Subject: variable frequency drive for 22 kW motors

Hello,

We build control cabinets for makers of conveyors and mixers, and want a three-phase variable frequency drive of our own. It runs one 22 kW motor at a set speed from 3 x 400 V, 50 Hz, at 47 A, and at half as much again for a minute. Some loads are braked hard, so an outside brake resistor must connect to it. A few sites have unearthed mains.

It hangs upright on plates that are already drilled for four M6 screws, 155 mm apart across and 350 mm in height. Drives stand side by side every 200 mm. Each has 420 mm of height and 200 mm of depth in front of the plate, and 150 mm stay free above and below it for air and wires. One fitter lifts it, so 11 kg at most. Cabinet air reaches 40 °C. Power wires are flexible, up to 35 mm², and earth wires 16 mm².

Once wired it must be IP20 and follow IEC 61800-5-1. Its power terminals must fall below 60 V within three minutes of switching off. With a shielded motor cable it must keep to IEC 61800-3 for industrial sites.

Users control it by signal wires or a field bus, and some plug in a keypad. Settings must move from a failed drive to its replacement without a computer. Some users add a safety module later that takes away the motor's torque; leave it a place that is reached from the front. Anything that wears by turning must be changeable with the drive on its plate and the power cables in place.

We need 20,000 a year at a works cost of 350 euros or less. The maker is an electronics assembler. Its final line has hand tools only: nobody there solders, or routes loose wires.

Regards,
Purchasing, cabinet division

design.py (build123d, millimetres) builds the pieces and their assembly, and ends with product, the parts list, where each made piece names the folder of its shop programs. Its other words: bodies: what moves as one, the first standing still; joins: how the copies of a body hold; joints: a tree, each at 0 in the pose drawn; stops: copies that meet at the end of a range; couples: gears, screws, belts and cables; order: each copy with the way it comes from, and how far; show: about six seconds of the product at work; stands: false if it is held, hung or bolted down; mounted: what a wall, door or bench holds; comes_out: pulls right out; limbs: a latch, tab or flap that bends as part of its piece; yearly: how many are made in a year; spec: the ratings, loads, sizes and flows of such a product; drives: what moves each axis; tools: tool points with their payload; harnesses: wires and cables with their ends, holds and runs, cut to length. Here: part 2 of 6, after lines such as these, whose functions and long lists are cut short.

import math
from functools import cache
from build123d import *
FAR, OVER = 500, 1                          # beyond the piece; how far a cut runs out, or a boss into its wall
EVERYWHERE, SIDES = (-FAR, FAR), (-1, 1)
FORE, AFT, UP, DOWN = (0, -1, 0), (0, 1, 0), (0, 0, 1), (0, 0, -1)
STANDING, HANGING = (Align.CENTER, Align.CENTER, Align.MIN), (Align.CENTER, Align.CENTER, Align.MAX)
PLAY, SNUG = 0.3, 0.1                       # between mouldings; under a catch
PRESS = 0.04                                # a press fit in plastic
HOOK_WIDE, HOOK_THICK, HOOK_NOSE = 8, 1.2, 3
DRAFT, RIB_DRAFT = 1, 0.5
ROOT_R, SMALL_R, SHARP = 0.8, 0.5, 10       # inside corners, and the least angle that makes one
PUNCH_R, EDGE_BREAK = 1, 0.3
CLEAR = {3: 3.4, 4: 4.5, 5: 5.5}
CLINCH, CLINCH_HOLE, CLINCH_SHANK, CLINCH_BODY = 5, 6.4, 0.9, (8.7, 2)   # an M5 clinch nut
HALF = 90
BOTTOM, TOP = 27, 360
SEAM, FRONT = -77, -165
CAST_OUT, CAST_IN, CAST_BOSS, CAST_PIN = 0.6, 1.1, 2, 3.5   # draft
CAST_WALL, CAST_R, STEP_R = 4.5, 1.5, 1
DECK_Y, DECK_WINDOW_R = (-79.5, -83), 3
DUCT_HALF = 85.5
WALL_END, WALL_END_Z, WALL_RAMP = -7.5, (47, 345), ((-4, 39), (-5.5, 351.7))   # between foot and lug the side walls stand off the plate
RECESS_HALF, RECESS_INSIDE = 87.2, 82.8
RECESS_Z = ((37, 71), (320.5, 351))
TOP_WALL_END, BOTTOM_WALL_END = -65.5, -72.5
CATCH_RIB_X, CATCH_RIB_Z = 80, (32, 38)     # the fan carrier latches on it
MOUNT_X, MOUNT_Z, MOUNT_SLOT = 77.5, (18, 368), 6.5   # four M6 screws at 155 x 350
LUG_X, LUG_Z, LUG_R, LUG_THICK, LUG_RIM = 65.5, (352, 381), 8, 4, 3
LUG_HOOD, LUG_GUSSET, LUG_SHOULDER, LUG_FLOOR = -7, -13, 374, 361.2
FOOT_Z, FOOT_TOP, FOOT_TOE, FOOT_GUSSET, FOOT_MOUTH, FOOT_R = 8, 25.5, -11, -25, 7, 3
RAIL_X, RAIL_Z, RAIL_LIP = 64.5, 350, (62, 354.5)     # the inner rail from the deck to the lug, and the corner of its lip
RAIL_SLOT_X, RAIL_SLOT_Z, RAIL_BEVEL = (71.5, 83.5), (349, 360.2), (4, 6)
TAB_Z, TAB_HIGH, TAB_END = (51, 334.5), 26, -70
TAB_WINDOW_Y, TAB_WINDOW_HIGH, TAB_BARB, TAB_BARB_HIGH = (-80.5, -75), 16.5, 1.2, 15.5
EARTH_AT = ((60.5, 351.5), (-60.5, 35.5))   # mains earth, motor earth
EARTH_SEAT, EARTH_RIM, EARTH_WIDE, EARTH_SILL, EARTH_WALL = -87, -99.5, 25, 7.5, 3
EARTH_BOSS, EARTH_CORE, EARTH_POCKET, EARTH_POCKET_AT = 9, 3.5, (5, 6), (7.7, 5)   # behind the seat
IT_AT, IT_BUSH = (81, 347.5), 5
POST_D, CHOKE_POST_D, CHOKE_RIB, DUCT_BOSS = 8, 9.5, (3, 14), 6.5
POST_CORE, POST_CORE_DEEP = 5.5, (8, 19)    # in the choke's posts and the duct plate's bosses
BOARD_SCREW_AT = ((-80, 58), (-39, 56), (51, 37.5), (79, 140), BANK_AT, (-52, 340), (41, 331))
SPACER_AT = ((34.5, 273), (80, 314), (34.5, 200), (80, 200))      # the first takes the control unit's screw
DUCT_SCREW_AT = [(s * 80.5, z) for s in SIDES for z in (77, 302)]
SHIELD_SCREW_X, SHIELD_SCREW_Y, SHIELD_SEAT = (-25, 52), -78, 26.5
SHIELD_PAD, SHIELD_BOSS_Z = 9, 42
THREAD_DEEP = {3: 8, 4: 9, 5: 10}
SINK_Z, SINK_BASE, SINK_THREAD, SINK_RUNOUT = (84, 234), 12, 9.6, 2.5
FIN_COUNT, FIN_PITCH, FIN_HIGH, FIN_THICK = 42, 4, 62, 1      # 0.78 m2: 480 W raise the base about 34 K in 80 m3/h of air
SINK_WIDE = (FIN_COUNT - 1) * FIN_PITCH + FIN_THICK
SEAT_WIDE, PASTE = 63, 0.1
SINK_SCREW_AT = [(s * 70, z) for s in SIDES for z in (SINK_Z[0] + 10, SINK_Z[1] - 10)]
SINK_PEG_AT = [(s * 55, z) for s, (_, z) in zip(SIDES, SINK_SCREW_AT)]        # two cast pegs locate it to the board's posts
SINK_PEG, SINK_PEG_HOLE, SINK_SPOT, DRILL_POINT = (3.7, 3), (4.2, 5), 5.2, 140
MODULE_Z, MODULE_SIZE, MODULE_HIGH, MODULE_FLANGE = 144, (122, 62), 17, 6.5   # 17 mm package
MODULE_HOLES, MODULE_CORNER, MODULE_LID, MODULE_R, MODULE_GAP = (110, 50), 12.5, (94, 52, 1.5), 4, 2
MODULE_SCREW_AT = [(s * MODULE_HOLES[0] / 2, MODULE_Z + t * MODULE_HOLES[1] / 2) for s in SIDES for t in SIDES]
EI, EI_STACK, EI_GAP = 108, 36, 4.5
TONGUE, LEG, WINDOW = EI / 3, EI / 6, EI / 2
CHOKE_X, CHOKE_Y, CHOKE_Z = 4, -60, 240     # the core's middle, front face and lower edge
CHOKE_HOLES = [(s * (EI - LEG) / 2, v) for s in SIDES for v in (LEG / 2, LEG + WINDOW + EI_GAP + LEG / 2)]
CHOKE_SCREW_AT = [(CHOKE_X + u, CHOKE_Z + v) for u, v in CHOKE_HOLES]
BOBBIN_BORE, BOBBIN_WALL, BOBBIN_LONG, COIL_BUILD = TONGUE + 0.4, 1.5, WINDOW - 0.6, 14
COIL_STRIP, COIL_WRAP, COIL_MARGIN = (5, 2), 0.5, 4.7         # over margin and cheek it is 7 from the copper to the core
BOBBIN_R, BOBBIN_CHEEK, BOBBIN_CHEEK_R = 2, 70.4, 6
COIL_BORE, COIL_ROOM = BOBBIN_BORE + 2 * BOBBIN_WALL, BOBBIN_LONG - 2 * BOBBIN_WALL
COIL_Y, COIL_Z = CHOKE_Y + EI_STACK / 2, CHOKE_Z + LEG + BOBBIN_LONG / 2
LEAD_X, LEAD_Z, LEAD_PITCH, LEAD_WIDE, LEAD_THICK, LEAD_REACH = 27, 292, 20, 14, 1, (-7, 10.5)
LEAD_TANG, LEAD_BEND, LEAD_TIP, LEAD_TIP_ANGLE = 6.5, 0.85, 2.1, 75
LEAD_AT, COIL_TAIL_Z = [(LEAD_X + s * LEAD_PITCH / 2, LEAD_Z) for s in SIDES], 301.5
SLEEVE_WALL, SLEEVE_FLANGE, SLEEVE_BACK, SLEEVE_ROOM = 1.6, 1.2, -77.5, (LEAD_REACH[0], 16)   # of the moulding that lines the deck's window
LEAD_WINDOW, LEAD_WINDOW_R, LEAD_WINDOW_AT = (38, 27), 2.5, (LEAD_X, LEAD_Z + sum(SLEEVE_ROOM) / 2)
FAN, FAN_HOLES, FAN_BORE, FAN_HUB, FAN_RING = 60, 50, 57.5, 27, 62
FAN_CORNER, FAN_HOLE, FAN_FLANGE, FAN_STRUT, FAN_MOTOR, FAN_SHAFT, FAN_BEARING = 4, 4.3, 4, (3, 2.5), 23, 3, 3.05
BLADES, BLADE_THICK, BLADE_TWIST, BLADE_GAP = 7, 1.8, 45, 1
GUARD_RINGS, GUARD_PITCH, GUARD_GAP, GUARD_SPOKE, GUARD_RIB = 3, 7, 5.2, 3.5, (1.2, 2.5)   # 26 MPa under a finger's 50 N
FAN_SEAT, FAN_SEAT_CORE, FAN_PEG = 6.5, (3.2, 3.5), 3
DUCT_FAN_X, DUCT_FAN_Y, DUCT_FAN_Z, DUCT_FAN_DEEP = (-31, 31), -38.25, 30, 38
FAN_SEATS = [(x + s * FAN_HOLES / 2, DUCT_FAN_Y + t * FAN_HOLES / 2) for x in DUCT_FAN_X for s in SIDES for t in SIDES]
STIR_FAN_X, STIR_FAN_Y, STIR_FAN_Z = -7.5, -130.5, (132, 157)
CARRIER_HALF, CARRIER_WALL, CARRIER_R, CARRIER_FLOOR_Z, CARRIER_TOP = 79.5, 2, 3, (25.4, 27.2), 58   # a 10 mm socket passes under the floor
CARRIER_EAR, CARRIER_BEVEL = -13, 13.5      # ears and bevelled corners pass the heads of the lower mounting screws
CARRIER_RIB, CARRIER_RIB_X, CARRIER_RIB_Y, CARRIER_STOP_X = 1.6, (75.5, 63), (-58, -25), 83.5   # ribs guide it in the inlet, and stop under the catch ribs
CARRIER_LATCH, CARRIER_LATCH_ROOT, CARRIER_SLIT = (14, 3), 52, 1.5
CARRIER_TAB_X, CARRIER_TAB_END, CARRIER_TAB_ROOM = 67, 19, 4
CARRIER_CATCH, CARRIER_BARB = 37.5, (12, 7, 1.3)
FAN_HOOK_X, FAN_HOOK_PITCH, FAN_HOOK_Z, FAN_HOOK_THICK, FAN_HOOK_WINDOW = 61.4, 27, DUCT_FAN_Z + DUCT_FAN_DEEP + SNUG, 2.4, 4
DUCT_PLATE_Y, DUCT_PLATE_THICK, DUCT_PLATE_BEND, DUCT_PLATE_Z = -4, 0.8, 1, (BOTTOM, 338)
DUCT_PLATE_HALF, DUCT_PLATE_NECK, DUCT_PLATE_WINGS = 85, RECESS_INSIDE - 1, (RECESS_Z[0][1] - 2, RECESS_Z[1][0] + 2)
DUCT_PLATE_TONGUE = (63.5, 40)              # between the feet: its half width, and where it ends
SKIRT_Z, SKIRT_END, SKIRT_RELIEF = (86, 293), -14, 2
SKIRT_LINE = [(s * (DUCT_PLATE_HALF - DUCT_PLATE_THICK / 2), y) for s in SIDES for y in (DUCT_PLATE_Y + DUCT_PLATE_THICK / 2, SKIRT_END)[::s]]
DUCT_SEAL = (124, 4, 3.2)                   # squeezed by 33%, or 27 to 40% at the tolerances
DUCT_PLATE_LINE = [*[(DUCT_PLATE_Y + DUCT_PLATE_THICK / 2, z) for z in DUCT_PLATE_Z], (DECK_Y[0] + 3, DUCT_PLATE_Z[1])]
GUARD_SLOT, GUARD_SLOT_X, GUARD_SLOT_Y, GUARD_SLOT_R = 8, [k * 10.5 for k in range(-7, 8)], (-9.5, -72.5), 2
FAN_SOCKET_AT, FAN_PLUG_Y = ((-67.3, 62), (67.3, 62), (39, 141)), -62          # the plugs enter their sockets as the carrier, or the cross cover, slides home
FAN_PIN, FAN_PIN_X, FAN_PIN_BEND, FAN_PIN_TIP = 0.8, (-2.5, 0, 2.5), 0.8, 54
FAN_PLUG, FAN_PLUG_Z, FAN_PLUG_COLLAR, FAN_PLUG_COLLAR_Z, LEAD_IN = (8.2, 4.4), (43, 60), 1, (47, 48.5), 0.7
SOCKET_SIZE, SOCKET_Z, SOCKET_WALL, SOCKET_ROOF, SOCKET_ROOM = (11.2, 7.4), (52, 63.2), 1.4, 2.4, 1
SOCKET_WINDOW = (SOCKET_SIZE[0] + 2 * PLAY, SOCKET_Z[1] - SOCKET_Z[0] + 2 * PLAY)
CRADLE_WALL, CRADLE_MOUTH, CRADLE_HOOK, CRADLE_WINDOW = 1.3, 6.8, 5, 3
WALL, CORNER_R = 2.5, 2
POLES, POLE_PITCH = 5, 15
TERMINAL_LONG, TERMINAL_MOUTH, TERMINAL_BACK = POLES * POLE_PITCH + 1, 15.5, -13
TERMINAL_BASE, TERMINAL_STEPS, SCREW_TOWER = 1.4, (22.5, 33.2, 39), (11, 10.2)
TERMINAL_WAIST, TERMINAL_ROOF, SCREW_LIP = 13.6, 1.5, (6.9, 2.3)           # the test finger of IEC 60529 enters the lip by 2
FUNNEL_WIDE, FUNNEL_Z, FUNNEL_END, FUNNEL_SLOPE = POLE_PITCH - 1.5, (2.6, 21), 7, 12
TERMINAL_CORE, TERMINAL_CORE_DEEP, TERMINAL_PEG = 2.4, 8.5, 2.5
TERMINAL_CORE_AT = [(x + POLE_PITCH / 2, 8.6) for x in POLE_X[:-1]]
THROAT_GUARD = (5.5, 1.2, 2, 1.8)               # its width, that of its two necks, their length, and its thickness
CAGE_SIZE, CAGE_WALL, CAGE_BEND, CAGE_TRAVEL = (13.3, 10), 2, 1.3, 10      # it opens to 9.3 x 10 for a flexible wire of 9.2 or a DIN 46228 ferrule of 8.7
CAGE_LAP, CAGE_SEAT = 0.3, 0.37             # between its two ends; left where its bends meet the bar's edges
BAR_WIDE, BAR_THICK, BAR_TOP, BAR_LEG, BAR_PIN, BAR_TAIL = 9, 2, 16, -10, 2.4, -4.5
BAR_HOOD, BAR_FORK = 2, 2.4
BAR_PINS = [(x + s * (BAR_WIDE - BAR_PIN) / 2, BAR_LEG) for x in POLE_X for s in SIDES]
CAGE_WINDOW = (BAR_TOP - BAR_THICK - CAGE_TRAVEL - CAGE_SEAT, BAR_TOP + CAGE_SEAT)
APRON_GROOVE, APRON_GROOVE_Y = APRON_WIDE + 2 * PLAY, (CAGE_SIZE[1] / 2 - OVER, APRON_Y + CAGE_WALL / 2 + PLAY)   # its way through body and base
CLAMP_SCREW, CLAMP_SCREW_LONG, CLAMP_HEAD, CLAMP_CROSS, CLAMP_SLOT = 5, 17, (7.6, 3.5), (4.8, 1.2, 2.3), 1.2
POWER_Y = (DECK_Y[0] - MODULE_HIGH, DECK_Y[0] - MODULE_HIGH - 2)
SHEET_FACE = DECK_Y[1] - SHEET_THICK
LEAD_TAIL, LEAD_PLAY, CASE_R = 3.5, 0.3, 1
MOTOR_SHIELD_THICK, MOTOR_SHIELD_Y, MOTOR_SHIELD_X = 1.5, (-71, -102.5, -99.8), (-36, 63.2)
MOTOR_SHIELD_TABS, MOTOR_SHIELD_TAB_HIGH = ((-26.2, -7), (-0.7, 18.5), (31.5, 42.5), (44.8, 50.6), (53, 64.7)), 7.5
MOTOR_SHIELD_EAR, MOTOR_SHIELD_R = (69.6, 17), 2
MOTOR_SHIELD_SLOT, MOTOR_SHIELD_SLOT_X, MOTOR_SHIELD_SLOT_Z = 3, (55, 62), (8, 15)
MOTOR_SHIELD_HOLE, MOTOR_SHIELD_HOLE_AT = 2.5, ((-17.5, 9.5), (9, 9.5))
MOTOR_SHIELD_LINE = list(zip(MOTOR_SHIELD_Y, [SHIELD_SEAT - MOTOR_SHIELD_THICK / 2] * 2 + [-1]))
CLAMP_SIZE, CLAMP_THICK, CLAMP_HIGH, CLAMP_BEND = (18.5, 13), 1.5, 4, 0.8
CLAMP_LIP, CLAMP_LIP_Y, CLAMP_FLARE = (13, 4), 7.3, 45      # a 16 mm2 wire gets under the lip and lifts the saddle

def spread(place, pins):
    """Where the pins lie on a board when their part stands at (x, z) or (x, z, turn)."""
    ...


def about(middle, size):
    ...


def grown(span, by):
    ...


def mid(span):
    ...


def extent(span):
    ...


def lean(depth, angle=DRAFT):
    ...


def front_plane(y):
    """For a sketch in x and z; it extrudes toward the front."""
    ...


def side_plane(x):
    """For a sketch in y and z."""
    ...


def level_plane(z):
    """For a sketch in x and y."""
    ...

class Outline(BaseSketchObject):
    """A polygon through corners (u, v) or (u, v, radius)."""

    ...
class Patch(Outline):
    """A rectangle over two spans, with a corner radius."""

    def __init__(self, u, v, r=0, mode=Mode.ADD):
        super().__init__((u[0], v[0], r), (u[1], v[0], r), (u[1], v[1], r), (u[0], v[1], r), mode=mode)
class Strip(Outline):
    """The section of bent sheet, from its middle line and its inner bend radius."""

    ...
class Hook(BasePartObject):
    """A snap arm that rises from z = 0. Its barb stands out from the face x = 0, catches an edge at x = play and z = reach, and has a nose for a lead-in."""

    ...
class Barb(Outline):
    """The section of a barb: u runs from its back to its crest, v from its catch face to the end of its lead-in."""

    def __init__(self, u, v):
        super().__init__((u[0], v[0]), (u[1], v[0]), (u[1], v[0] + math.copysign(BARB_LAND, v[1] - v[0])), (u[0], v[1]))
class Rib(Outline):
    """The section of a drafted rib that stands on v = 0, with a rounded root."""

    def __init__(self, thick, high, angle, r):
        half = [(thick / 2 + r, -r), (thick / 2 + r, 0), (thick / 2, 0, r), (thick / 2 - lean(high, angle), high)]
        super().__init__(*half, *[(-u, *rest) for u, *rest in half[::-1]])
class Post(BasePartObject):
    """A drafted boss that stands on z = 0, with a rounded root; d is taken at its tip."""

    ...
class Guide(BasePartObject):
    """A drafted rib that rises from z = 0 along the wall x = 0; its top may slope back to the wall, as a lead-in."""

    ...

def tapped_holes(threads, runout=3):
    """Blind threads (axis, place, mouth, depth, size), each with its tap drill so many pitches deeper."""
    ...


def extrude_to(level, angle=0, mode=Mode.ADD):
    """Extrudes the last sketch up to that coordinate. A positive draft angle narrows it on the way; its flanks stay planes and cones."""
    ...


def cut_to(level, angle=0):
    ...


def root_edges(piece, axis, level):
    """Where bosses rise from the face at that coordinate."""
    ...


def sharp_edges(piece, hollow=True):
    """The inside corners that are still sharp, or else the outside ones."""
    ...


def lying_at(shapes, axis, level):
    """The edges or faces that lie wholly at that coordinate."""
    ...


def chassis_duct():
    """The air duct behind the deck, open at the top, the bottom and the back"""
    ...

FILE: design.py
def chassis_front_line():
    """The side view (y, z) of the chassis's front, from the toe of the foot to the hood of the lug; the die parts along it."""
    rise = lambda y: lean(y - SEAM, CAST_OUT)
    return [(FOOT_TOE, FOOT_Z - OVER), (FOOT_GUSSET, BOTTOM - rise(FOOT_GUSSET)), (SEAM, BOTTOM), (SEAM, TOP), (LUG_GUSSET, TOP + rise(LUG_GUSSET)), (LUG_HOOD, LUG_SHOULDER)]


def earth_boss(x, z, s, edge):
    """An earth clamp's seat, with a cheek and a sill that keep the wire in."""
    cheek, sill = x - s * EARTH_WIDE / 2, z - s * EARTH_SILL
    with BuildPart() as boss:
        with BuildSketch(front_plane(SEAM)):
            Patch((cheek, cheek + s * (EARTH_WIDE - SMALL_R)), (sill - s * EARTH_WALL, edge))
        extrude_to(EARTH_RIM, CAST_IN)
        with BuildSketch(front_plane(EARTH_SEAT)):
            Patch((cheek + s * (EARTH_WALL - PLAY), s * FAR), (sill, s * FAR), ROOT_R)
        cut_to(EARTH_RIM, -CAST_BOSS)
        fillet(lying_at(boss.edges(), Axis.Y, EARTH_SEAT).sort_by_distance((cheek, EARTH_SEAT, sill))[:3], SMALL_R)
    return boss.part


def earth_pockets():
    """They core the earth clamps' seats out from the duct"""
    aside, inward = EARTH_POCKET_AT
    with BuildPart() as pockets:
        with BuildSketch(front_plane(SEAM)):
            with Locations(*[(x + t * aside, z - s * inward) for (x, z), s in zip(EARTH_AT, (1, -1)) for t in SIDES]):
                RectangleRounded(*EARTH_POCKET, CAST_R)
        extrude_to(EARTH_SEAT + extent(DECK_Y), CAST_BOSS)
        fillet(pockets.edges().group_by(Axis.Y)[0], ROOT_R)
    return pockets.part


def post_cores():
    """They hollow the choke's posts and the duct plate's bosses from the deck, and core the earth screws' holes"""
    with BuildPart() as cores:
        for places, deep in zip((CHOKE_SCREW_AT, DUCT_SCREW_AT), POST_CORE_DEEP):
            with BuildSketch(front_plane(DECK_Y[1])), Locations(*places):
                Circle(POST_CORE / 2)
            extrude_to(DECK_Y[1] + deep, CAST_PIN)
            fillet(lying_at(cores.edges(), Axis.Y, DECK_Y[1] + deep), ROOT_R)
        with BuildSketch(front_plane(EARTH_SEAT)), Locations(*EARTH_AT):
            Circle(EARTH_CORE / 2)
        extrude_to(SEAM, CAST_PIN)
    return cores.part


def deck_windows():
    """A sketch of the openings for the power module, the choke's leads and the fans' sockets"""
    with BuildSketch() as windows:
        with Locations((0, MODULE_Z)):
            RectangleRounded(*[size + 2 * MODULE_GAP for size in MODULE_SIZE], DECK_WINDOW_R)
        with Locations(LEAD_WINDOW_AT):
            RectangleRounded(*LEAD_WINDOW, LEAD_WINDOW_R)
        with Locations(*[(x, mid(SOCKET_Z)) for x, _ in FAN_SOCKET_AT[:2]]):
            RectangleRounded(*SOCKET_WINDOW, ROOT_R)
    return windows.sketch


def screw_pockets():
    """Room for the heads of the mounting screws, in front of the lugs and the feet."""
    (inner, outer), roof, r = grown((LUG_X, HALF - SMALL_R), -LUG_RIM), LUG_Z[1] - LUG_RIM, LUG_R - LUG_RIM
    with BuildPart() as pockets:
        with BuildSketch(front_plane(-LUG_THICK)):
            Outline((inner, LUG_FLOOR), (outer, LUG_FLOOR), (outer, roof, r), (inner, roof, r))
        extrude_to(LUG_GUSSET - OVER, -CAST_BOSS)
        with BuildSketch(front_plane(-LUG_THICK)):
            Patch((RAIL_LIP[0], HALF - LUG_RIM), (0, BOTTOM - OVER))
        extrude_to(FOOT_GUSSET - OVER, -CAST_IN)
        floor = lying_at(pockets.edges(), Axis.Y, -LUG_THICK)
        fillet(floor - lying_at(floor, Axis.Z, BOTTOM - OVER), ROOT_R)
        mirror(about=Plane.YZ)
    return pockets.part


@cache
def chassis_casting():
    """The chassis as it leaves the die."""
    (near, far), (floor, eaves), (bevel_x, bevel_z) = RAIL_SLOT_X, RAIL_SLOT_Z, RAIL_BEVEL
    with BuildPart() as casting:
        # The front view with lugs and feet, trimmed to the side view
        with BuildSketch(front_plane(SEAM)):
            Outline((0, FOOT_TOP), (LUG_X, FOOT_TOP), (LUG_X, FOOT_Z, FOOT_R), (HALF, FOOT_Z, FOOT_R),
                    (HALF, LUG_Z[1], LUG_R), (LUG_X, LUG_Z[1], LUG_R), (LUG_X, LUG_FLOOR + ROOT_R), (0, LUG_FLOOR + ROOT_R))
            mirror(about=Plane.YZ)
        extrude_to(0, CAST_OUT)
        with BuildSketch(side_plane(-FAR)):
            Outline(*chassis_front_line(), (LUG_HOOD, FAR), (0, FAR), (0, LUG_Z[0]), (*WALL_RAMP[1], CAST_R), *[(WALL_END, z, LUG_R) for z in WALL_END_Z[::-1]],
                    (*WALL_RAMP[0], CAST_R), (0, CATCH_RIB_Z[1]), (0, FOOT_Z - OVER))
        extrude_to(FAR, mode=Mode.INTERSECT)
        # The deck enters the housing; the housing's tabs lie in four recesses and snap over barbs
        with BuildSketch(front_plane(SEAM)):
            Patch(*[grown(span, -WALL - SMALL_R) for span in ((-HALF, HALF), (BOTTOM, TOP))], CAST_R)
        extrude_to(DECK_Y[1], CAST_BOSS)
        fillet(lying_at(casting.edges(), Axis.Y, DECK_Y[1]), SMALL_R)
        add([earth_boss(*at, s, edge) for at, s, edge in zip(EARTH_AT, (1, -1), (TOP, BOTTOM))])
        roots = casting.edges(Select.NEW) + lying_at(casting.edges(), Axis.Y, SEAM)
        fillet(roots.filter_by_position(Axis.X, *grown((-HALF, HALF), -OVER)).filter_by_position(Axis.Z, *grown((BOTTOM, TOP), -OVER)), SMALL_R)
        with BuildSketch(front_plane(SEAM - SMALL_R)):
            for span in RECESS_Z:
                Patch((RECESS_HALF, FAR), span, CAST_R)
            mirror(about=Plane.YZ)
        cut_to(OVER, -CAST_OUT)
        catch, crest = TAB_WINDOW_Y[1] - SNUG, HALF - WALL + TAB_BARB
        with BuildSketch(*[level_plane(z) for z in TAB_Z]):
            Outline((RECESS_HALF - OVER, catch), (crest, catch), (crest, SEAM), (RECESS_HALF - OVER, DECK_Y[1]))
            mirror(about=Plane.YZ)
        extrude(amount=TAB_BARB_HIGH / 2, both=True)
        add(chassis_duct(), mode=Mode.SUBTRACT)
        # Hooded keyholes above, whose eyes run forward between the rails; open slots below
        add(screw_pockets(), mode=Mode.SUBTRACT)
        with BuildSketch(front_plane(TOP_WALL_END)):
            Outline((near, floor + bevel_z), (near - bevel_x, floor), (far - bevel_x / 2, floor), (far, floor + bevel_z / 2),
                    (far, eaves), (MOUNT_X, eaves + far - MOUNT_X), (near, eaves))
            mirror(about=Plane.YZ)
        cut_to(OVER, -CAST_IN)
        with BuildSketch(front_plane(-LUG_THICK - OVER)):
            for z, start in zip(MOUNT_Z, (0, floor)):
                SlotCenterPoint((MOUNT_X, mid((start, z))), (MOUNT_X, z), MOUNT_SLOT)
            with Locations((MOUNT_X, FOOT_Z - OVER)):
                RegularPolygon(FOOT_MOUTH, 4)
            mirror(about=Plane.YZ)
        cut_to(OVER, -CAST_BOSS)
        # Posts for the boards, the choke and the earth screws; pegs for the heat sink; seats for the duct plate and the motor shield
        for places, d, root, tip in (((*BOARD_SCREW_AT, *SPACER_AT), POST_D, DECK_Y[1], POWER_Y[0]), ([IT_AT], POST_D, DECK_Y[1], POWER_Y[0] + IT_BUSH),
                                     (CHOKE_SCREW_AT, CHOKE_POST_D, DECK_Y[0], CHOKE_Y), (EARTH_AT, EARTH_BOSS, DECK_Y[0], SEAM)):
            with Locations(*[Plane((x, root, z), z_dir=(0, tip - root, 0)) for x, z in places]):
                Post(d, abs(tip - root), CAST_BOSS)
        with Locations(*[Plane((x, DECK_Y[0], z), z_dir=AFT) for x, z in SINK_PEG_AT]):
            Post(*SINK_PEG, CAST_BOSS, SMALL_R)
        with BuildSketch(level_plane(CHOKE_SCREW_AT[0][1])):
            with Locations(*[(x, DECK_Y[0]) for x, _ in CHOKE_SCREW_AT[::2]]):
                Rib(*CHOKE_RIB, CAST_BOSS, ROOT_R)
        extrude_to(CHOKE_SCREW_AT[1][1])
        with BuildSketch(front_plane(DUCT_PLATE_Y)):
            with Locations(*DUCT_SCREW_AT):
                Circle(DUCT_BOSS / 2)
        extrude_to(WALL_END, -CAST_IN)
        with BuildSketch(level_plane(SHIELD_SEAT)):
            for x in SHIELD_SCREW_X:
                Patch(about(x, SHIELD_PAD), (DECK_Y[1], BOTTOM_WALL_END))
        extrude(amount=CAST_WALL)
        add([earth_pockets(), post_cores()], mode=Mode.SUBTRACT)
        with BuildSketch(front_plane(DECK_Y[0])):
            add(deck_windows())
            with Locations(*SINK_SCREW_AT):
                Circle(CLEAR[5] / 2)
        cut_to(DECK_Y[1], -CAST_BOSS)
    return casting.part


def chassis_threads():
    """Axis, place, mouth, depth and size of each tapped hole."""
    holes = [(BOARD_SCREW_AT, POWER_Y[0], 1, 4), ([IT_AT], POWER_Y[0] + IT_BUSH, 1, 4), (SPACER_AT, POWER_Y[0], 1, 3), (CHOKE_SCREW_AT, CHOKE_Y, -1, 5),
             (DUCT_SCREW_AT, DUCT_PLATE_Y, -1, 3), (EARTH_AT, EARTH_SEAT, 1, 5)]
    return [*[("y", at, mouth, way * THREAD_DEEP[d], d) for places, mouth, way, d in holes for at in places],
            *[("z", (x, SHIELD_SCREW_Y), SHIELD_SEAT, THREAD_DEEP[4], 4) for x in SHIELD_SCREW_X]]


def make_chassis():
    with BuildPart() as chassis:
        add(chassis_casting())
        add(tapped_holes(chassis_threads()), mode=Mode.SUBTRACT)
    return chassis.part


def sink_threads():
    return [("y", at, DECK_Y[0], SINK_THREAD, 5) for at in SINK_SCREW_AT + MODULE_SCREW_AT]


def sink_peg_hole():
    r, deep, spot = SINK_PEG_HOLE[0] / 2, SINK_PEG_HOLE[1], SINK_SPOT / 2
    with BuildPart() as hole:
        with BuildSketch(Plane.XZ):
            Outline((0, 0), (spot, 0), (r, spot - r), (r, deep - lean(r, 90 - DRILL_POINT / 2)), (0, deep))
        revolve(axis=Axis.Z)
    return hole.part


def make_heat_sink():
    """Skived fins on a base that lies against the back of the deck"""
    hole = sink_peg_hole()
    with BuildPart() as sink:
        with BuildSketch(front_plane(DECK_Y[0])):
            Patch(about(0, SINK_WIDE), SINK_Z)
        extrude(amount=-SINK_BASE)
        with BuildSketch(front_plane(DECK_Y[0] + SINK_BASE)):
            with GridLocations(FIN_PITCH, 0, FIN_COUNT, 1):
                Patch(about(0, FIN_THICK), SINK_Z)
        extrude(amount=-FIN_HIGH)
        # The seat for a module in the 17 mm package, sunk by the paste's thickness
        with BuildSketch(front_plane(DECK_Y[0])):
            with Locations((0, MODULE_Z)):
                Rectangle(SINK_WIDE, SEAT_WIDE)
        extrude(amount=-PASTE, mode=Mode.SUBTRACT)
        add(tapped_holes(sink_threads(), SINK_RUNOUT), mode=Mode.SUBTRACT)
        with Locations(*[Plane((x, DECK_Y[0], z), z_dir=AFT) for x, z in SINK_PEG_AT]):
            add(hole, mode=Mode.SUBTRACT)
    return sink.part


def make_duct_plate():
    """Closes the back of the air duct; two skirts lap the side walls, and a slotted flange guards the outlet"""
    t = DUCT_PLATE_THICK
    with BuildPart() as plate:
        with BuildSketch(Plane.YZ):
            Strip(DUCT_PLATE_LINE, t, DUCT_PLATE_BEND)
        extrude(amount=DUCT_PLATE_HALF, both=True)
        with BuildSketch(Plane.XZ):
            for span in (*zip((0, FAR), DUCT_PLATE_WINGS), grown(SKIRT_Z, SKIRT_RELIEF)):
                Patch((DUCT_PLATE_NECK, FAR), span, t)
            Patch((DUCT_PLATE_TONGUE[0], FAR), (0, DUCT_PLATE_TONGUE[1]), t)
            mirror(about=Plane.YZ)
        cut_to(FRONT)
        with BuildSketch(level_plane(SKIRT_Z[0])):
            Strip(SKIRT_LINE, t, DUCT_PLATE_BEND)
        extrude_to(SKIRT_Z[1])
        with Locations(*[Plane((x, DUCT_PLATE_Y, z), z_dir=FORE) for x, z in DUCT_SCREW_AT]):
            Hole(CLEAR[3] / 2, t)
        with BuildSketch(level_plane(DUCT_PLATE_Z[1])):
            with Locations(*[(x, mid(GUARD_SLOT_Y)) for x in GUARD_SLOT_X]):
                RectangleRounded(GUARD_SLOT, extent(GUARD_SLOT_Y), GUARD_SLOT_R)
        extrude(amount=t, both=True, mode=Mode.SUBTRACT)
    return plate.part


def make_duct_seal():
    """Self-adhesive foam before and behind the fan carrier: it closes the two long gaps, though not those at the ends, and the unlatched carrier doesn't fall"""
    wide, high, thick = DUCT_SEAL
    with BuildPart() as seal:
        with BuildSketch():
            RectangleRounded(wide, high, SMALL_R)
        extrude(amount=thick)
    return seal.part


def make_lead_sleeve():
    """Insulates the choke's leads from the deck, keeps them from turning, and closes the duct against the power board. Its flange lies on z = 0"""
    back, front = (SHEET_FACE - y for y in (SLEEVE_BACK, POWER_Y[0]))
    chamber = [size + 2 * PLAY for size in (LEAD_WIDE, extent(SLEEVE_ROOM))]
    with BuildPart() as sleeve:
        with BuildSketch():
            RectangleRounded(*[size + 2 * SLEEVE_FLANGE for size in LEAD_WINDOW], LEAD_WINDOW_R + SLEEVE_FLANGE)
        extrude(amount=SLEEVE_WALL)
        for start, end in ((0, back), (SLEEVE_WALL, front)):
            with BuildSketch(level_plane(start)):
                RectangleRounded(*[size - 2 * SNUG for size in LEAD_WINDOW], LEAD_WINDOW_R)
            extrude_to(end, RIB_DRAFT)
            fillet(root_edges(sleeve, Axis.Z, start), SMALL_R)
        with BuildSketch(level_plane(front)):
            with GridLocations(LEAD_PITCH, 0, 2, 1):
                RectangleRounded(*chamber, SMALL_R)
        cut_to(back, -RIB_DRAFT)
        with BuildSketch(level_plane(front - SLEEVE_WALL)):
            RectangleRounded(LEAD_PITCH - 2 * SLEEVE_WALL - chamber[0], chamber[1], ROOT_R)
        cut_to(back, -RIB_DRAFT)
        fillet(lying_at(sleeve.edges(), Axis.Z, front - SLEEVE_WALL), SMALL_R)
    return sleeve.part


def fan_pin_line():
    """The middle line (y, z), from the solder tail to the tip."""
    level = FAN_SOCKET_AT[0][1]
    return [(POWER_Y[0] - LEAD_TAIL, level), (FAN_PLUG_Y, level), (FAN_PLUG_Y, FAN_PIN_TIP)]


def make_fan_pin():
    """Leads from the power board through the deck, and points down the duct"""
    with BuildPart() as pin:
        with BuildSketch(Plane.YZ):
            Strip(fan_pin_line(), FAN_PIN, FAN_PIN_BEND)
        extrude(amount=FAN_PIN / 2, both=True)
    return pin.part


def socket_hollows():
    """The shroud that the plug enters, and a pocket in the stem on each side of the flange."""
    wide, deep = (size - 2 * SOCKET_WALL for size in SOCKET_SIZE)
    shroud, roof = about(FAN_PLUG_Y, deep), SOCKET_Z[1] - SOCKET_ROOF
    with BuildPart() as hollows:
        with BuildSketch(level_plane(roof)):
            for span in ((POWER_Y[0] + SOCKET_WALL, SHEET_FACE - SOCKET_WALL), (SHEET_FACE, shroud[0] - SOCKET_WALL), shroud):
                Patch(about(0, wide), span, SMALL_R)
        extrude_to(SOCKET_Z[0], -RIB_DRAFT)
        fillet(lying_at(hollows.edges(), Axis.Z, roof), EDGE_BREAK)
    return hollows.part


def make_fan_socket():
    """Moulded over three pins. It stands on the back of the power board; its flange closes the deck's window and takes the plug's thrust"""
    level, pin = FAN_SOCKET_AT[0][1], make_fan_pin()
    with BuildPart() as socket:
        for end in SOCKET_Z:
            with BuildSketch(level_plane(level)):
                Patch(about(0, SOCKET_SIZE[0]), (POWER_Y[0], FAN_PLUG_Y + SOCKET_SIZE[1] / 2), SMALL_R)
            extrude_to(end, RIB_DRAFT)
        with BuildSketch(front_plane(SHEET_FACE)), Locations((0, mid(SOCKET_Z))):
            RectangleRounded(*[size + 2 * SLEEVE_FLANGE for size in SOCKET_WINDOW], ROOT_R + SLEEVE_FLANGE)
        extrude(amount=SOCKET_WALL)
        add(socket_hollows(), mode=Mode.SUBTRACT)
        chamfer(ShapeList(root_edges(socket, Axis.Z, SOCKET_Z[0])).filter_by_position(Axis.Y, *about(FAN_PLUG_Y, SOCKET_SIZE[1] - SOCKET_WALL)), LEAD_IN)
        with Locations(*[(x, 0) for x in FAN_PIN_X]):
            add(pin, mode=Mode.SUBTRACT)
    return socket.part


def fan_frame(deep):
    """Blows toward +z; the motor hangs on four struts at the outlet."""
    wide, thick = FAN_STRUT
    with BuildPart() as frame:
        with BuildSketch():
            RectangleRounded(FAN, FAN, FAN_CORNER)
            Circle(FAN_BORE / 2, mode=Mode.SUBTRACT)
            with GridLocations(FAN_HOLES, FAN_HOLES, 2, 2):
                Circle(FAN_HOLE / 2, mode=Mode.SUBTRACT)
        extrude(amount=deep)
        with BuildSketch(level_plane(FAN_FLANGE)):
            Rectangle(FAN, FAN)
            Circle(FAN_RING / 2, mode=Mode.SUBTRACT)
        cut_to(deep - FAN_FLANGE)
        with BuildSketch(level_plane(deep)):
            Circle(FAN_HUB / 2)
            for angle in (0, 90):
                Rectangle(FAN - OVER, wide, rotation=angle)
        extrude(amount=-thick)
        with BuildSketch(level_plane(deep - thick)):
            Circle(FAN_MOTOR / 2)
            Circle(FAN_BEARING / 2, mode=Mode.SUBTRACT)
        extrude_to(FAN_FLANGE + SNUG)
    return frame.part


def fan_rotor(deep):
    hub = (FAN_FLANGE / 2, deep - FAN_FLANGE)
    low, high = grown(hub, -BLADE_GAP)
    with BuildSketch(level_plane(low)) as blade:
        Patch((FAN_HUB / 2 - OVER, FAN_BORE / 2 - BLADE_GAP), about(0, BLADE_THICK))
    with BuildPart() as rotor:
        with BuildSketch(level_plane(hub[0])):
            Circle(FAN_HUB / 2)
        extrude_to(hub[1])
        with PolarLocations(0, BLADES):
            add(Solid.extrude_linear_with_rotation(blade.sketch.face(), (0, 0, low), (0, 0, high - low), -BLADE_TWIST))
        with BuildSketch(level_plane(FAN_FLANGE)):
            Circle((FAN_MOTOR + BLADE_GAP) / 2)
            Circle(FAN_SHAFT / 2, mode=Mode.SUBTRACT)
        cut_to(deep)
    return rotor.part


def make_duct_fan_frame():
    return fan_frame(DUCT_FAN_DEEP)


def make_duct_fan_rotor():
    return fan_rotor(DUCT_FAN_DEEP)


def make_stirring_fan_frame():
    return fan_frame(extent(STIR_FAN_Z))


def make_stirring_fan_rotor():
    return fan_rotor(extent(STIR_FAN_Z))


def carrier_outline(by):
    """The carrier's wall, seen from above and grown by so much."""
    (front, back), end, r = about(DUCT_FAN_Y, FAN + PLAY + 2 * (CARRIER_WALL + by)), CARRIER_HALF + by, CARRIER_R + by
    corner = CARRIER_BEVEL + by * (2 - math.sqrt(2))
    half = [(end, front, r), (end, back - corner, r), (end - corner, back, r)]
    return half + [(-x, *rest) for x, *rest in half[::-1]]


def carrier_slits():
    """They free a tongue in each end wall."""
    wide, thick = CARRIER_LATCH
    with BuildPart() as slits:
        with BuildSketch(level_plane(CARRIER_LATCH_ROOT)), GridLocations(0, wide + CARRIER_SLIT, 1, 2):
            Patch(grown((CARRIER_HALF - thick, CARRIER_HALF), OVER), about(DUCT_FAN_Y, CARRIER_SLIT))
        extrude_to(CARRIER_FLOOR_Z[0], -RIB_DRAFT)
        fillet(slits.edges().filter_by(Axis.X).group_by(Axis.Z)[-1], SMALL_R)
        mirror(about=Plane.YZ)
    return slits.part


def carrier_latches():
    """Each hangs in an end wall, and is cranked inward to a finger tab that leaves the way to the mounting screw free."""
    (wide, thick), (barb_wide, barb_long, barb_deep), (underside, floor) = CARRIER_LATCH, CARRIER_BARB, CARRIER_FLOOR_Z
    taper, crank, tab = lean(CARRIER_TOP - floor, RIB_DRAFT), underside + thick, (CARRIER_TAB_X, CARRIER_TAB_X + thick)
    with BuildPart() as latches:
        with BuildSketch(front_plane(DUCT_FAN_Y)):
            Outline((CARRIER_HALF - taper, CARRIER_TOP), (CARRIER_HALF - thick + taper, CARRIER_TOP), (CARRIER_HALF - thick, crank, ROOT_R), (tab[0], crank, ROOT_R),
                    *[(x, CARRIER_TAB_END, ROOT_R) for x in grown(tab, -SNUG)], (tab[1], underside, SMALL_R), (CARRIER_HALF, underside, ROOT_R), (CARRIER_HALF, floor))
        extrude(amount=wide / 2 - PLAY, both=True)
        with BuildSketch(front_plane(DUCT_FAN_Y)):
            Barb((CARRIER_HALF - SMALL_R, CATCH_RIB_X + lean(DUCT_FAN_Y - DECK_Y[0], CAST_IN) + barb_deep), (CARRIER_CATCH, CARRIER_CATCH + barb_long))
        extrude(amount=barb_wide / 2, both=True)
        mirror(about=Plane.YZ)
    return latches.part


def plug_cradles():
    """Two channels carry each fan's plug by its collar, and let it float."""
    x, (wide, deep) = FAN_SOCKET_AT[1][0], (size + 2 * PLAY + 2 * SNUG for size in FAN_PLUG)
    with BuildPart() as cradles:
        with BuildSketch(level_plane(FAN_PLUG_COLLAR_Z[0])), Locations((x, FAN_PLUG_Y)):
            RectangleRounded(wide + 2 * CRADLE_WALL, deep + 2 * CRADLE_WALL, CRADLE_WALL)
            RectangleRounded(wide, deep, SMALL_R, mode=Mode.SUBTRACT)
            Rectangle(CRADLE_MOUTH, FAN, mode=Mode.SUBTRACT)
        extrude_to(CARRIER_FLOOR_Z[1], -RIB_DRAFT)
        mirror(about=Plane.YZ)
    return cradles.part


def hook_windows():
    """The spans (x, y) of the floor's windows, through which the mould reaches the catch faces of the right hooks."""
    collar = FAN_PLUG_Y - FAN_PLUG[1] / 2 - FAN_PLUG_COLLAR - PLAY
    return [*[((FAN_HOOK_X - FAN_HOOK_WINDOW, FAN_HOOK_X), about(y, HOOK_WIDE)) for y in about(DUCT_FAN_Y, FAN_HOOK_PITCH)],
            (about(FAN_SOCKET_AT[1][0], CRADLE_HOOK), (collar, collar + CRADLE_WINDOW))]

def make_fan_carrier():
    """A tray with two finger guards that latches into the duct's inlet"""
    (underside, floor), (front, back) = CARRIER_FLOOR_Z, about(DUCT_FAN_Y, FAN + PLAY + 2 * CARRIER_WALL)
    *fan_windows, (plug_x, (collar, _)) = hook_windows()
    with BuildPart() as carrier:
        with BuildSketch(level_plane(underside)):
            Outline(*carrier_outline(0))
            Patch(about(0, 2 * (DUCT_HALF - PLAY)), (front, CARRIER_EAR), CARRIER_WALL)
        extrude_to(floor)
        with BuildSketch(level_plane(floor)):
            Outline(*carrier_outline(0))
        extrude_to(CARRIER_TOP, RIB_DRAFT)
        with BuildSketch(level_plane(floor)):
            Outline(*carrier_outline(-CARRIER_WALL))
        cut_to(CARRIER_TOP, -RIB_DRAFT)
        fillet(lying_at(carrier.faces(), Axis.Z, floor).sort_by(SortBy.AREA)[-1].edges(), SMALL_R)
        # The front wall is notched for the two sockets
        with BuildSketch(front_plane(front)):
            (left, right), low = about(FAN_SOCKET_AT[1][0], SOCKET_SIZE[0] + 2 * SOCKET_ROOM), SOCKET_Z[0] - SOCKET_ROOM
            Outline((left, low, ROOT_R), (right, low, ROOT_R), (right + lean(CARRIER_TOP - low), CARRIER_TOP), (left - lean(CARRIER_TOP - low), CARRIER_TOP))
            mirror(about=Plane.YZ)
        cut_to(front + CARRIER_WALL)
        # Each fan stands on four cored seats with pegs, over a guard with ribbed spokes, and under two hooks; its plug lies in a cradle, under a third
        with BuildSketch(level_plane(floor)), Locations(*[(x, DUCT_FAN_Y) for x in DUCT_FAN_X]):
            for angle in (45, -45):
                Rectangle(math.hypot(FAN_HOLES, FAN_HOLES), GUARD_RIB[0], rotation=angle)
        extrude_to(floor + GUARD_RIB[1], DRAFT)
        with Locations(*[(*at, floor) for at in FAN_SEATS]):
            Post(FAN_SEAT, DUCT_FAN_Z - floor, DRAFT, SMALL_R)
        with BuildSketch(level_plane(DUCT_FAN_Z)):
            with Locations(*FAN_SEATS):
                Circle((FAN_HOLE - PLAY) / 2)
        extrude(amount=FAN_PEG)
        chamfer(lying_at(carrier.edges(), Axis.Z, DUCT_FAN_Z + FAN_PEG), SMALL_R)
        with BuildSketch(level_plane(underside)):
            with Locations(*FAN_SEATS):
                Circle(FAN_SEAT_CORE[0] / 2)
        cut_to(underside + FAN_SEAT_CORE[1], DRAFT)
        with BuildSketch(level_plane(floor)) as guard:
            with Locations((DUCT_FAN_X[1], DUCT_FAN_Y)):
                for ring in range(GUARD_RINGS):
                    Circle(FAN_BORE / 2 - ring * GUARD_PITCH)
                    Circle(FAN_BORE / 2 - ring * GUARD_PITCH - GUARD_GAP, mode=Mode.SUBTRACT)
                for angle in (45, -45):
                    Rectangle(FAN, GUARD_SPOKE, rotation=angle, mode=Mode.SUBTRACT)
            fillet(guard.vertices(), ROOT_R)
            for window in hook_windows():
                Patch(*window)
            mirror(about=Plane.YZ)
        cut_to(underside)
        with Locations(*[Plane((s * FAN_HOOK_X, mid(y), floor), (-s, 0, 0), UP) for s in SIDES for _, y in fan_windows]):
            Hook(HOOK_WIDE, FAN_HOOK_THICK, FAN_HOOK_Z - floor)
        add(plug_cradles())
        with Locations(*[Plane((s * mid(plug_x), collar, floor), AFT, UP) for s in SIDES]):
            Hook(CRADLE_HOOK, CRADLE_WALL, FAN_PLUG_COLLAR_Z[1] + SNUG - floor)
        # Rigid ribs guide it between the catch ribs, the chassis's low wall and the duct plate
        for y in CARRIER_RIB_Y:
            sunk = lean(y - DECK_Y[0], CAST_IN)
            for reach, top in ((CATCH_RIB_X + sunk - PLAY, CARRIER_LATCH_ROOT), (CARRIER_STOP_X, CATCH_RIB_Z[0] + sunk - SNUG)):
                with Locations(*[Plane((s * CARRIER_HALF, y, floor), (s, 0, 0), UP) for s in SIDES]):
                    Guide(reach - CARRIER_HALF, top - floor, top > CATCH_RIB_Z[1])
        for s, wall, face, half in zip(SIDES, (front, back), (BOTTOM_WALL_END, DUCT_PLATE_Y), CARRIER_RIB_X):
            with Locations(*[Plane((x, wall, floor), (0, s, 0), UP) for x in (-half, half)]):
                Guide(abs(face - wall) - PLAY, CARRIER_LATCH_ROOT - floor, True)
        # A latch at each end
        with BuildSketch(level_plane(floor)):
            Patch((CARRIER_TAB_X - CARRIER_TAB_ROOM, HALF), about(DUCT_FAN_Y, CARRIER_LATCH[0] + 2 * CARRIER_SLIT), ROOT_R)
            mirror(about=Plane.YZ)
        cut_to(underside)
        add(carrier_slits(), mode=Mode.SUBTRACT)
        add(carrier_latches())
    return carrier.part


def motor_shield_outline():
    """The notched leg, seen from the front, from its left corner round to its right."""
    (left, right), (ear, shoulder), high, r = MOTOR_SHIELD_X, MOTOR_SHIELD_EAR, MOTOR_SHIELD_TAB_HIGH, MOTOR_SHIELD_R
    tabs = [corner for a, b in MOTOR_SHIELD_TABS for corner in ((a, high, ROOT_R), (a, 0, r), (b, 0, r), (b, high, ROOT_R))]
    return [(left, high, r), *tabs, (ear, high, r), (ear, shoulder, r), (right, shoulder, ROOT_R)]


def make_motor_shield():
    """Takes the shields of the motor, brake and thermistor cables."""
    t, (left, right) = MOTOR_SHIELD_THICK, MOTOR_SHIELD_X
    with BuildPart() as shield:
        with BuildSketch(Plane.YZ):
            Strip(MOTOR_SHIELD_LINE, t, t)
        extrude(amount=HALF, both=True)
        with BuildSketch(Plane.XZ):
            Outline((left, BOTTOM), *motor_shield_outline(), (right, BOTTOM))
            for x in MOTOR_SHIELD_SLOT_X:
                Patch(about(x, MOTOR_SHIELD_SLOT), MOTOR_SHIELD_SLOT_Z, PUNCH_R, Mode.SUBTRACT)
            with Locations(*MOTOR_SHIELD_HOLE_AT):
                Circle(MOTOR_SHIELD_HOLE / 2, mode=Mode.SUBTRACT)
        extrude_to(FRONT, mode=Mode.INTERSECT)
        fillet(shield.edges().filter_by(Axis.Z).group_by(Axis.Y)[-1], t)
        with Locations(*[(x, SHIELD_SCREW_Y, SHIELD_SEAT) for x in SHIELD_SCREW_X]):
            Hole(CLEAR[4] / 2, t)
    return shield.part


def clamp_line():
    foot, top = (CLAMP_SIZE[0] - CLAMP_THICK) / 2, CLAMP_HIGH - CLAMP_THICK / 2
    return [(-foot, 0), (-foot, top), (foot, top), (foot, 0)]


def clamp_lip_line():
    top = CLAMP_HIGH - CLAMP_THICK / 2
    return [(0, top), (CLAMP_LIP_Y, top), *spread((CLAMP_LIP_Y, top, CLAMP_FLARE), [(CLAMP_LIP[1], 0)])]


def make_earth_clamp():
    """A saddle that presses the earth wire onto the chassis; a flared lip leads the wire in."""
    with BuildPart() as clamp:
        with BuildSketch(Plane.XZ):
            Strip(clamp_line(), CLAMP_THICK, CLAMP_BEND)
        extrude(amount=CLAMP_SIZE[1] / 2, both=True)
        fillet(clamp.edges().filter_by(Axis.X).group_by(Axis.Z)[0], CLAMP_BEND)
        with BuildSketch(Plane.YZ):
            Strip(clamp_lip_line(), CLAMP_THICK, CLAMP_BEND)
        extrude(amount=CLAMP_LIP[0] / 2, both=True)
        Hole(CLEAR[5] / 2)
    return clamp.part


# ---------------------------------------------------------------- Link choke: X across; in cores and leads Y along the tongue, Z through the stack, in the other pieces the reverse

def make_choke_e_core():
    """Like the I core, a stack of 0.5 sheets that is drawn as one block"""
    with BuildPart() as core:
        with BuildSketch():
            Rectangle(EI, LEG + WINDOW, align=(Align.CENTER, Align.MIN))
            with Locations(*[(s * (TONGUE + LEG) / 2, LEG + WINDOW / 2) for s in SIDES]):
                Rectangle(LEG, WINDOW, mode=Mode.SUBTRACT)
            with Locations(*CHOKE_HOLES[::2]):
                Circle(CLEAR[5] / 2, mode=Mode.SUBTRACT)
        extrude(amount=EI_STACK / 2, both=True)
    return core.part


def make_choke_i_core():
    with BuildPart() as core:
        with BuildSketch():
            with Locations((0, CHOKE_HOLES[1][1])):
                Rectangle(EI, LEG)
            with Locations(*CHOKE_HOLES[1::2]):
                Circle(CLEAR[5] / 2, mode=Mode.SUBTRACT)
        extrude(amount=EI_STACK / 2, both=True)
    return core.part


def make_choke_gap():
    with BuildPart() as gap:
        Box(EI, EI_STACK, EI_GAP, align=STANDING)
    return gap.part


def coil_section(inside, outside):
    """A ring round the bobbin's tube, between two heights over it."""
    with BuildSketch() as ring:
        for by, mode in ((outside, Mode.ADD), (inside, Mode.SUBTRACT)):
            RectangleRounded(COIL_BORE + 2 * by, COIL_BORE + 2 * by, BOBBIN_R + by, mode=mode)
    return ring.sketch


def make_choke_bobbin():
    """An EI 108 bobbin in one piece: no seam leads from the winding to the tongue."""
    with BuildPart() as bobbin:
        with BuildSketch(level_plane(COIL_ROOM / 2)):
            RectangleRounded(BOBBIN_CHEEK, BOBBIN_CHEEK, BOBBIN_CHEEK_R)
        extrude(amount=BOBBIN_WALL)
        for s in SIDES:
            with BuildSketch(Plane.XZ):
                Rectangle(FAR, COIL_ROOM)
            cut_to(s * BOBBIN_CHEEK, -RIB_DRAFT)
        with BuildSketch():
            RectangleRounded(COIL_BORE, COIL_BORE, BOBBIN_R)
        extrude_to(BOBBIN_LONG / 2)
        fillet(sharp_edges(bobbin), SMALL_R)
        with BuildSketch():
            RectangleRounded(BOBBIN_BORE, BOBBIN_BORE, SMALL_R)
        cut_to(BOBBIN_LONG / 2, -RIB_DRAFT)
        mirror(about=Plane.XY)
    return bobbin.part


def make_choke_margin():
    """Tape that is built up with the layers, and keeps them off a cheek."""
    with BuildPart() as margin:
        with BuildSketch(level_plane(COIL_ROOM / 2)):
            add(coil_section(0, COIL_BUILD))
        extrude(amount=-COIL_MARGIN)
        fillet(root_edges(margin, Axis.Z, COIL_ROOM / 2), SMALL_R)
    return margin.part


def coil_tail_lines():
    """The middle lines (x, y) of the winding's two tails, which are bent to lie on the leads."""
    t = COIL_STRIP[1]
    foot, middle = POWER_Y[0] + LEAD_THICK + t / 2 - COIL_Y, LEAD_X - CHOKE_X
    inner, outer = about(LEAD_PITCH / 2, LEAD_WIDE)
    return [[(middle + s * (inner + t / 2), -COIL_BORE / 2), (middle + s * (inner + t / 2), foot), (middle + s * outer, foot)] for s in SIDES]


def make_choke_winding():
    """42 turns of strip for 0.9 to 0.95 mH, in class H insulation. The turns are drawn as one block"""
    wide, t = COIL_STRIP
    with BuildPart() as winding:
        extrude(coil_section(0, COIL_BUILD), COIL_ROOM / 2 - COIL_MARGIN, both=True)
        for line in coil_tail_lines():
            with BuildLine(level_plane(COIL_TAIL_Z - COIL_Z)):
                FilletPolyline(*line, radius=1.5 * t)
            with BuildSketch(front_plane(line[0][1])), Locations((line[0][0], COIL_TAIL_Z - COIL_Z)):
                RectangleRounded(t, wide, LEAD_BEND)
            sweep()
    return winding.part


def make_choke_wrap():
    """Covers the winding and both margins against the earthed core's outer legs; the tails pass through it."""
    wide, t = COIL_STRIP
    with BuildPart() as wrap:
        extrude(coil_section(COIL_BUILD, COIL_BUILD + COIL_WRAP), COIL_ROOM / 2, both=True)
        with BuildSketch(Plane.XZ), Locations(*[(x, COIL_TAIL_Z - COIL_Z) for (x, _), *_ in coil_tail_lines()]):
            RectangleRounded(t + 2 * PLAY, wide + 2 * PLAY, SMALL_R)
        cut_to(-FAR)
    return wrap.part


def lead_line():
    """The middle line (y, z) of a choke lead, from its hole round the winding's tail."""
    t = LEAD_THICK
    (near, far), under = about(COIL_TAIL_Z - LEAD_Z, COIL_STRIP[0] + t), -COIL_STRIP[1] - 1.5 * t
    knee = (near + LEAD_BEND + t / 2 - lean(LEAD_BEND + t / 2, LEAD_TIP_ANGLE / 2), under)
    return [(0, -t / 2), (far, -t / 2), (far, under), knee, *spread((*knee, -LEAD_TIP_ANGLE), [(-LEAD_TIP, 0)])]


def make_choke_lead():
    """A lug on the back of the power board, which lies on z = 0. Its tang is folded round the winding's stripped tail, and holds it while tail, tang and lug are welded together."""
    with BuildPart() as lead:
        with BuildSketch():
            Patch(about(0, LEAD_WIDE), LEAD_REACH, PUNCH_R)
        extrude(amount=-LEAD_THICK)
        with BuildSketch(Plane.YZ):
            Strip(lead_line(), LEAD_THICK, LEAD_BEND)
        extrude(amount=LEAD_TANG / 2, both=True)
        Hole(CLINCH_HOLE / 2)
    return lead.part


# ---------------------------------------------------------------- Power terminals

def each_pole():
    return GridLocations(POLE_PITCH, 0, POLES, 1)


def pole_rooms():
    """For each pole: the cage's chamber, the screw's captive seat, the bar's slot and the apron's groove"""
    _, roof, top = TERMINAL_STEPS
    with BuildPart() as room:
        with BuildSketch(level_plane(roof - TERMINAL_ROOF)):
            RectangleRounded(CAGE_SIZE[0] + PLAY, CAGE_SIZE[1] + PLAY, SMALL_R)
        extrude_to(0, -RIB_DRAFT)
        fillet(room.edges().group_by(Axis.Z)[-1], PLAY)
        with BuildSketch(level_plane(top - SCREW_LIP[1])):
            Circle((CLAMP_HEAD[0] + PLAY) / 2)
        extrude_to(roof - TERMINAL_ROOF, -RIB_DRAFT)
        with BuildSketch(level_plane(BAR_TOP)):
            Patch(about(0, BAR_WIDE + SNUG), (BAR_LEG - BAR_THICK / 2, 0))
        extrude_to(0, -RIB_DRAFT)
        fillet(lying_at(room.edges(), Axis.Z, BAR_TOP).sort_by(Axis.Y)[0], ROOT_R)
        with BuildSketch(level_plane(BAR_TOP - BAR_THICK)):
            Patch(about(0, APRON_GROOVE), APRON_GROOVE_Y)
        extrude_to(0, -RIB_DRAFT)
    return [place * room.part for place in each_pole()]


def pole_mouths():
    """Funnels that lead the wire in. A guard in each throat keeps the test finger out until the fitter breaks it away."""
    under, (wide, neck, long, thick) = BAR_TOP - BAR_THICK, THROAT_GUARD
    half = [(neck / 2, 0), (neck / 2, under - CAGE_TRAVEL), (wide / 2, under - CAGE_TRAVEL + long), (wide / 2, under - long), (neck / 2, under), (neck / 2, FUNNEL_Z[1])]
    with BuildPart() as mouths:
        with BuildSketch(front_plane(TERMINAL_MOUTH + OVER)), each_pole():
            Patch(about(0, FUNNEL_WIDE), FUNNEL_Z)
        extrude_to(FUNNEL_END, FUNNEL_SLOPE)
        fillet(mouths.edges() - lying_at(mouths.edges(), Axis.Y, TERMINAL_MOUTH + OVER), SMALL_R)
        with BuildSketch(front_plane(TERMINAL_MOUTH)), each_pole():
            Patch(about(0, CAGE_SIZE[0] - 2 * CAGE_WALL), (under - CAGE_TRAVEL, under), SMALL_R)
        extrude_to(CAGE_SIZE[1] / 2 - OVER)
        with BuildSketch(front_plane(APRON_GROOVE_Y[1] + thick)), each_pole():
            Outline(*half, *[(-u, v) for u, v in half[::-1]])
        cut_to(0)
    return mouths.part


def terminal_cores(face, s):
    """They hollow the walls between the funnels; the lower ones take the base's pegs"""
    with BuildPart() as cores:
        with BuildSketch(level_plane(face)), Locations(*TERMINAL_CORE_AT):
            Circle(TERMINAL_CORE / 2)
        extrude_to(face + s * TERMINAL_CORE_DEEP, RIB_DRAFT)
    return cores.part


def make_terminal_body():
    mouth_top, roof, top = TERMINAL_STEPS
    with BuildPart() as body:
        # The row of chambers, the wire entries before it, a hood over each bar behind it, and a tower for each screw
        with BuildSketch(level_plane(TERMINAL_BASE)):
            Rectangle(TERMINAL_LONG, TERMINAL_WAIST)
        extrude_to(roof, RIB_DRAFT)
        with BuildSketch(level_plane(TERMINAL_BASE)):
            Patch(about(0, TERMINAL_LONG), (0, TERMINAL_MOUTH))
        extrude_to(mouth_top, RIB_DRAFT)
        fillet(lying_at(body.edges(), Axis.Z, mouth_top).sort_by(Axis.Y)[0], SMALL_R)
        with BuildSketch(level_plane(TERMINAL_BASE)), each_pole():
            Patch(about(0, BAR_WIDE + 2 * BAR_HOOD), (TERMINAL_BACK, 0))
        extrude_to(BAR_TOP + BAR_HOOD, RIB_DRAFT)
        fillet(body.edges(Select.NEW).filter_by_position(Axis.Z, 2 * TERMINAL_BASE, roof), SMALL_R)
        with BuildSketch(level_plane(top)), each_pole():
            RectangleRounded(*SCREW_TOWER, SMALL_R)
        extrude_to(roof, -RIB_DRAFT)
        fillet(root_edges(body, Axis.Z, roof), SMALL_R)
        add([*pole_rooms(), pole_mouths(), terminal_cores(TERMINAL_BASE, 1), terminal_cores(mouth_top, -1)], mode=Mode.SUBTRACT)
        with Locations((0, 0, top)), each_pole():
            Hole(SCREW_LIP[0] / 2, top - roof)
    return body.part


def make_terminal_base():
    """Grips the bars' pins and is welded under the body, which its pegs locate. A tongue props each bar against the screwdriver, and stops the wire"""
    tongue = (BAR_LEG + 1.5 * BAR_THICK, -CAGE_SIZE[1] / 2 - PLAY)
    with BuildPart() as base:
        with BuildSketch():
            Patch(about(0, TERMINAL_LONG), (TERMINAL_BACK, TERMINAL_MOUTH))
            with Locations(*BAR_PINS):
                Rectangle(BAR_PIN - 2 * PRESS, BAR_THICK - 2 * PRESS, mode=Mode.SUBTRACT)
            with each_pole():
                Patch(about(0, APRON_GROOVE), APRON_GROOVE_Y, SMALL_R, mode=Mode.SUBTRACT)
        extrude(amount=TERMINAL_BASE)
        with BuildSketch(level_plane(TERMINAL_BASE)), each_pole():
            Patch(about(0, BAR_WIDE), tongue)
        extrude_to(BAR_TOP - BAR_THICK, DRAFT)
        with BuildSketch(level_plane(TERMINAL_BASE)), Locations(*TERMINAL_CORE_AT):
            Circle(TERMINAL_CORE / 2 - SNUG)
        extrude(amount=TERMINAL_PEG, taper=DRAFT)
    return base.part


def cage_line():
    """The middle line (x, z) of the cage's strip, from its inner end round to its outer."""
    side, (floor, roof) = (CAGE_SIZE[0] - CAGE_WALL) / 2, grown(CAGE_WINDOW, CAGE_WALL / 2)
    lap = roof + CAGE_WALL + CAGE_LAP
    return [(side - CAGE_WALL / 2 - 2 * PLAY, roof), (-side, roof), (-side, floor), (side, floor), (side, lap), (-side, lap)]
